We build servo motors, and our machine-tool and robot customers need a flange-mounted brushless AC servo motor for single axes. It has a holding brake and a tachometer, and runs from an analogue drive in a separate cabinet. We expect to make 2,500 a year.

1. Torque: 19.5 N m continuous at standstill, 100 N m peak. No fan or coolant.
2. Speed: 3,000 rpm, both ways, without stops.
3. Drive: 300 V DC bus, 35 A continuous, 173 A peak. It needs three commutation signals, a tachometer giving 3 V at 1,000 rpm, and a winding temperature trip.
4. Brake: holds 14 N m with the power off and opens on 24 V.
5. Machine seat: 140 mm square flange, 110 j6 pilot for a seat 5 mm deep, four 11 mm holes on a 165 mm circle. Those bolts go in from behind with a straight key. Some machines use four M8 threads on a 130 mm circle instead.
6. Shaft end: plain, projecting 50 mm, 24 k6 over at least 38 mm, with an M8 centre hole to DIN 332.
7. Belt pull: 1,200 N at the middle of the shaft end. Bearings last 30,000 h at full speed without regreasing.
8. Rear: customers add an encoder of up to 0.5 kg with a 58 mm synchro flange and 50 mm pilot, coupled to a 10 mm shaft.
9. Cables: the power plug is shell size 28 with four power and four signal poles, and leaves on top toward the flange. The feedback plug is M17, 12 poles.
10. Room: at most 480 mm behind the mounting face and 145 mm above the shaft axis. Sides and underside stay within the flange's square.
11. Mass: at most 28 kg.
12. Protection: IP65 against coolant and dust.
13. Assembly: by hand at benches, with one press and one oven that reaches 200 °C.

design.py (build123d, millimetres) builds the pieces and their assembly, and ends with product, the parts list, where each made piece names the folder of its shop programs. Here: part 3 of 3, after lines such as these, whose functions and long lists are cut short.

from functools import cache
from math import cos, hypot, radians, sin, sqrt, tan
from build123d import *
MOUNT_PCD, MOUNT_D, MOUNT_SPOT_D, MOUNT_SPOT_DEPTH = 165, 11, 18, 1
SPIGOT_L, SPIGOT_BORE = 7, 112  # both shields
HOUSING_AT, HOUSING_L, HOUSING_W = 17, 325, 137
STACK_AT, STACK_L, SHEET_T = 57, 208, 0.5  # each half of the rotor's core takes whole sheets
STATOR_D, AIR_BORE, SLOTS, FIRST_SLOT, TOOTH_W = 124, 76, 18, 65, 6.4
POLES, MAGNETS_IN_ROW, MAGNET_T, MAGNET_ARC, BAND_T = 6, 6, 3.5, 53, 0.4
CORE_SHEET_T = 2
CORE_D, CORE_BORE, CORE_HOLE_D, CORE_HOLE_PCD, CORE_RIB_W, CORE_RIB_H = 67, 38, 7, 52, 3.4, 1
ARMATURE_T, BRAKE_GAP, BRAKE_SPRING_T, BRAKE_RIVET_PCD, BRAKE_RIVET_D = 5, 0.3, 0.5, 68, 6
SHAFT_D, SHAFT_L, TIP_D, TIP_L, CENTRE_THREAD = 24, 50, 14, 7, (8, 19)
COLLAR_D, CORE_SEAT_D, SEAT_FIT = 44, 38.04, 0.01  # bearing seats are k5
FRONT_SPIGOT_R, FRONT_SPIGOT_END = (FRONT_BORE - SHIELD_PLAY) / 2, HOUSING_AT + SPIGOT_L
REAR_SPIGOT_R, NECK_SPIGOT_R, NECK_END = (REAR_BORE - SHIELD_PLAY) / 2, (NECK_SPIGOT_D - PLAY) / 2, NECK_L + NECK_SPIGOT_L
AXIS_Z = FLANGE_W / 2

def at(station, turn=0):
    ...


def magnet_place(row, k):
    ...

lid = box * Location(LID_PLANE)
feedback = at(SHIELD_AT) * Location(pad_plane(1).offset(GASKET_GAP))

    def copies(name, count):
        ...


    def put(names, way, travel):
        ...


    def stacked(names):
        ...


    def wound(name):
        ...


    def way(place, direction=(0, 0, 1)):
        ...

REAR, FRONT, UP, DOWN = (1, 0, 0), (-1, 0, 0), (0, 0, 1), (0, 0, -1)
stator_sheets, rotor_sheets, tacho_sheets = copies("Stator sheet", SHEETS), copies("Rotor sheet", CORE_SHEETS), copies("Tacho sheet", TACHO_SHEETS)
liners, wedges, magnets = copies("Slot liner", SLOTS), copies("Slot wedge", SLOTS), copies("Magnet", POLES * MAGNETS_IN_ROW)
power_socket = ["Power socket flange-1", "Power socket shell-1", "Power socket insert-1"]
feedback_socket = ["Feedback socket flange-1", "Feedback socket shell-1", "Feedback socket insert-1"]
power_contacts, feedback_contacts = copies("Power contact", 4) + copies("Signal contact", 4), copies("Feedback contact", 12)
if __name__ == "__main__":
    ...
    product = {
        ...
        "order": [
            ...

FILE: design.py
            {"group": "rotor", "steps": [
                {"put": ["Shaft-1"]}, put("Balance ring-1", REAR, 408), put("@core", REAR, 398), put("Balance ring-2", REAR, 190), put("Core circlip-1", REAR, 180),
                *[put(name, way(magnet_place(*divmod(k, MAGNETS_IN_ROW)), (1, 0, 0)), 10) for k, name in enumerate(magnets)], wound("Rotor band-1"),
                put("Brake shim-1", REAR, 150), put(["Brake key-1", "Tacho key-1"], UP, 10), put(["Brake hub-1", "Brake spring-1", "Brake armature-1"], REAR, 150),
                put("Brake shim-2", REAR, 125), put("Brake circlip-1", REAR, 125),
                put(["Front bearing inner-1", "Front bearing outer-1"], FRONT, 85),
                # A sleeve presses the rear bearing on by its inner ring, while the shoulder of the shaft's drive end stands on the anvil
                put("@rear shield", REAR, 130), put("Shaft circlip-1", REAR, 90)]},
            {"group": "flange", "steps": [{"put": ["Flange shield-1"]}, put("Wave spring-1", REAR, 25), put("Front O-ring-1", REAR, 15)]},
            {"group": "tacho stator", "steps": [*stacked(tacho_sheets), wound("Tacho winding-1"), put("Tacho carrier-1", FRONT, 30)]},
            {"group": "tacho rotor", "steps": [{"put": ["Tacho hub-1"]}, put("Tacho magnet-1", REAR, 20), put("Screen disc-1", REAR, 10), put("Commutation magnet-1", REAR, 10)]},
            {"group": "board", "steps": [{"put": ["Sensor board-1"]}, put(["Output header-1", "Tacho header-1", *copies("Hall sensor", 3)], REAR, 10)]},
            {"group": "feedback socket", "steps": [{"put": feedback_socket}, put(feedback_contacts, way(feedback, (0, 0, -1)), 30), put("Feedback gasket-1", way(feedback, (0, 0, -1)), 10)]},
            {"group": "power socket", "steps": [{"put": power_socket}, put(power_contacts, REAR, 40), put("Socket gasket-1", REAR, 15)]},
            {"group": "adapter", "steps": [{"put": ["Encoder adapter-1"]}, put("Stub seal-1", FRONT, 10), put("Adapter O-ring-1", FRONT, 10)]},
            {"put": ["Housing-1"]},
            put("@stator", REAR, 318), put("@flange", FRONT, 20), put("@rotor", REAR, 398),
            put(copies("Tie bolt", 4), REAR, 348),
            put("@tacho stator", REAR, 90),
            *[{"put": [name], "path": [way(at(0, 90 + 120 * k), (1.8, 0, 0)), (35, 0, 0)]} for k, name in enumerate(copies("Servo clamp", 3))],
            put(copies("Clamp screw", 3), REAR, 40),
            put("@tacho rotor", REAR, 85), put("Tacho washer-1", REAR, 60), put("Tacho nut-1", REAR, 60),
            put("@board", REAR, 60), put(copies("Board screw", 3), REAR, 15),
            put("@feedback socket", way(feedback), 15), put(copies("Feedback socket screw", 4), way(feedback), 25),
            put(["Output plug-1", "Tacho plug-1"], REAR, 10),
            put("Feedback housing-1", REAR, 60), put(copies("Screw seal", 4), REAR, 15), put(copies("Cover screw", 4), REAR, 40),
            put("@adapter", REAR, 35), put(copies("Adapter screw", 4), REAR, 45),
            put("Lead grommet-1", UP, 10), put("Earth lug-1", UP, 10), put("Earth washer-1", UP, 15), put("Earth screw-1", UP, 20),
            put("Box gasket-1", UP, 15), put("Box base-1", UP, 15), put(copies("Base screw", 4), UP, 20), put("Box gasket-2", UP, 10),
            put("Connector box-1", UP, 15), put(copies("Box screw", 4), UP, 50),
            put("@power socket", FRONT, 20), put(copies("Power socket screw", 4), FRONT, 30),
            put("Lid gasket-1", way(lid), 10), put("Box lid-1", way(lid), 10), put(copies("Lid screw", 2), way(lid), 25),
            put("Shaft seal-1", FRONT, 60), put("Rating label-1", (0, -1, 0), 5), put("Shaft cap-1", FRONT, 55),
        ],
        "show": [
            {"move": {"cap": 60}, "seconds": 1},
            {"move": {"brake": BRAKE_GAP}, "seconds": 0.4},
            {"move": {"shaft": 1080}, "seconds": 2},
            {"move": {"shaft": 270}, "seconds": 1.4},
            {"move": {"shaft": 360}, "seconds": 0.8},
            {"move": {"brake": 0}, "seconds": 0.4},
        ],
        "tolerances": {
            "Flange shield": {"features": [{"at": [FRONT_SPIGOT_R, 0, z], "size": "js6"} for z in (HOUSING_AT + 1, FRONT_SPIGOT_END - 1)]},
            "Rear shield": {"features": [{"at": [REAR_SPIGOT_R, 0, z], "size": "js6"} for z in (-1, 1 - SPIGOT_L)]},
            "Shaft": {"features": [{"at": [(SHAFT_D + SEAT_FIT) / 2, 0, -SHAFT_L / 2], "size": [0.002 - SEAT_FIT, 0.015 - SEAT_FIT]}]},  # k6
            "Stator sheet": {"features": [{"at": [STATOR_D / 2, 0, SHEET_T / 2], "size": [-0.04, 0.07]}]},  # stays tight in the warm housing
            "Rotor sheet": {"features": [{"at": [0, -CORE_BORE / 2, CORE_SHEET_T / 2], "size": [-0.06, 0.01]}]},  # always tight on the shaft
        },
        "stands": False,
        "mounted": ["Flange shield-1"],
        "part_of": "machine tool or robot axis",
        "spec": {"size": [518, 140, 199], "grams": 27500, "mates": [["Flange shield-1", f"PCD {MOUNT_PCD}"]], "volts": 300, "ip": 65,
                 "loads": [{"on": "Shaft-1", "newtons": 1200, "way": list(DOWN), "at": [-SHAFT_L / 2, 0, AXIS_Z]}, {"joint": "shaft", "newton_metres": 19.5}]},
    }
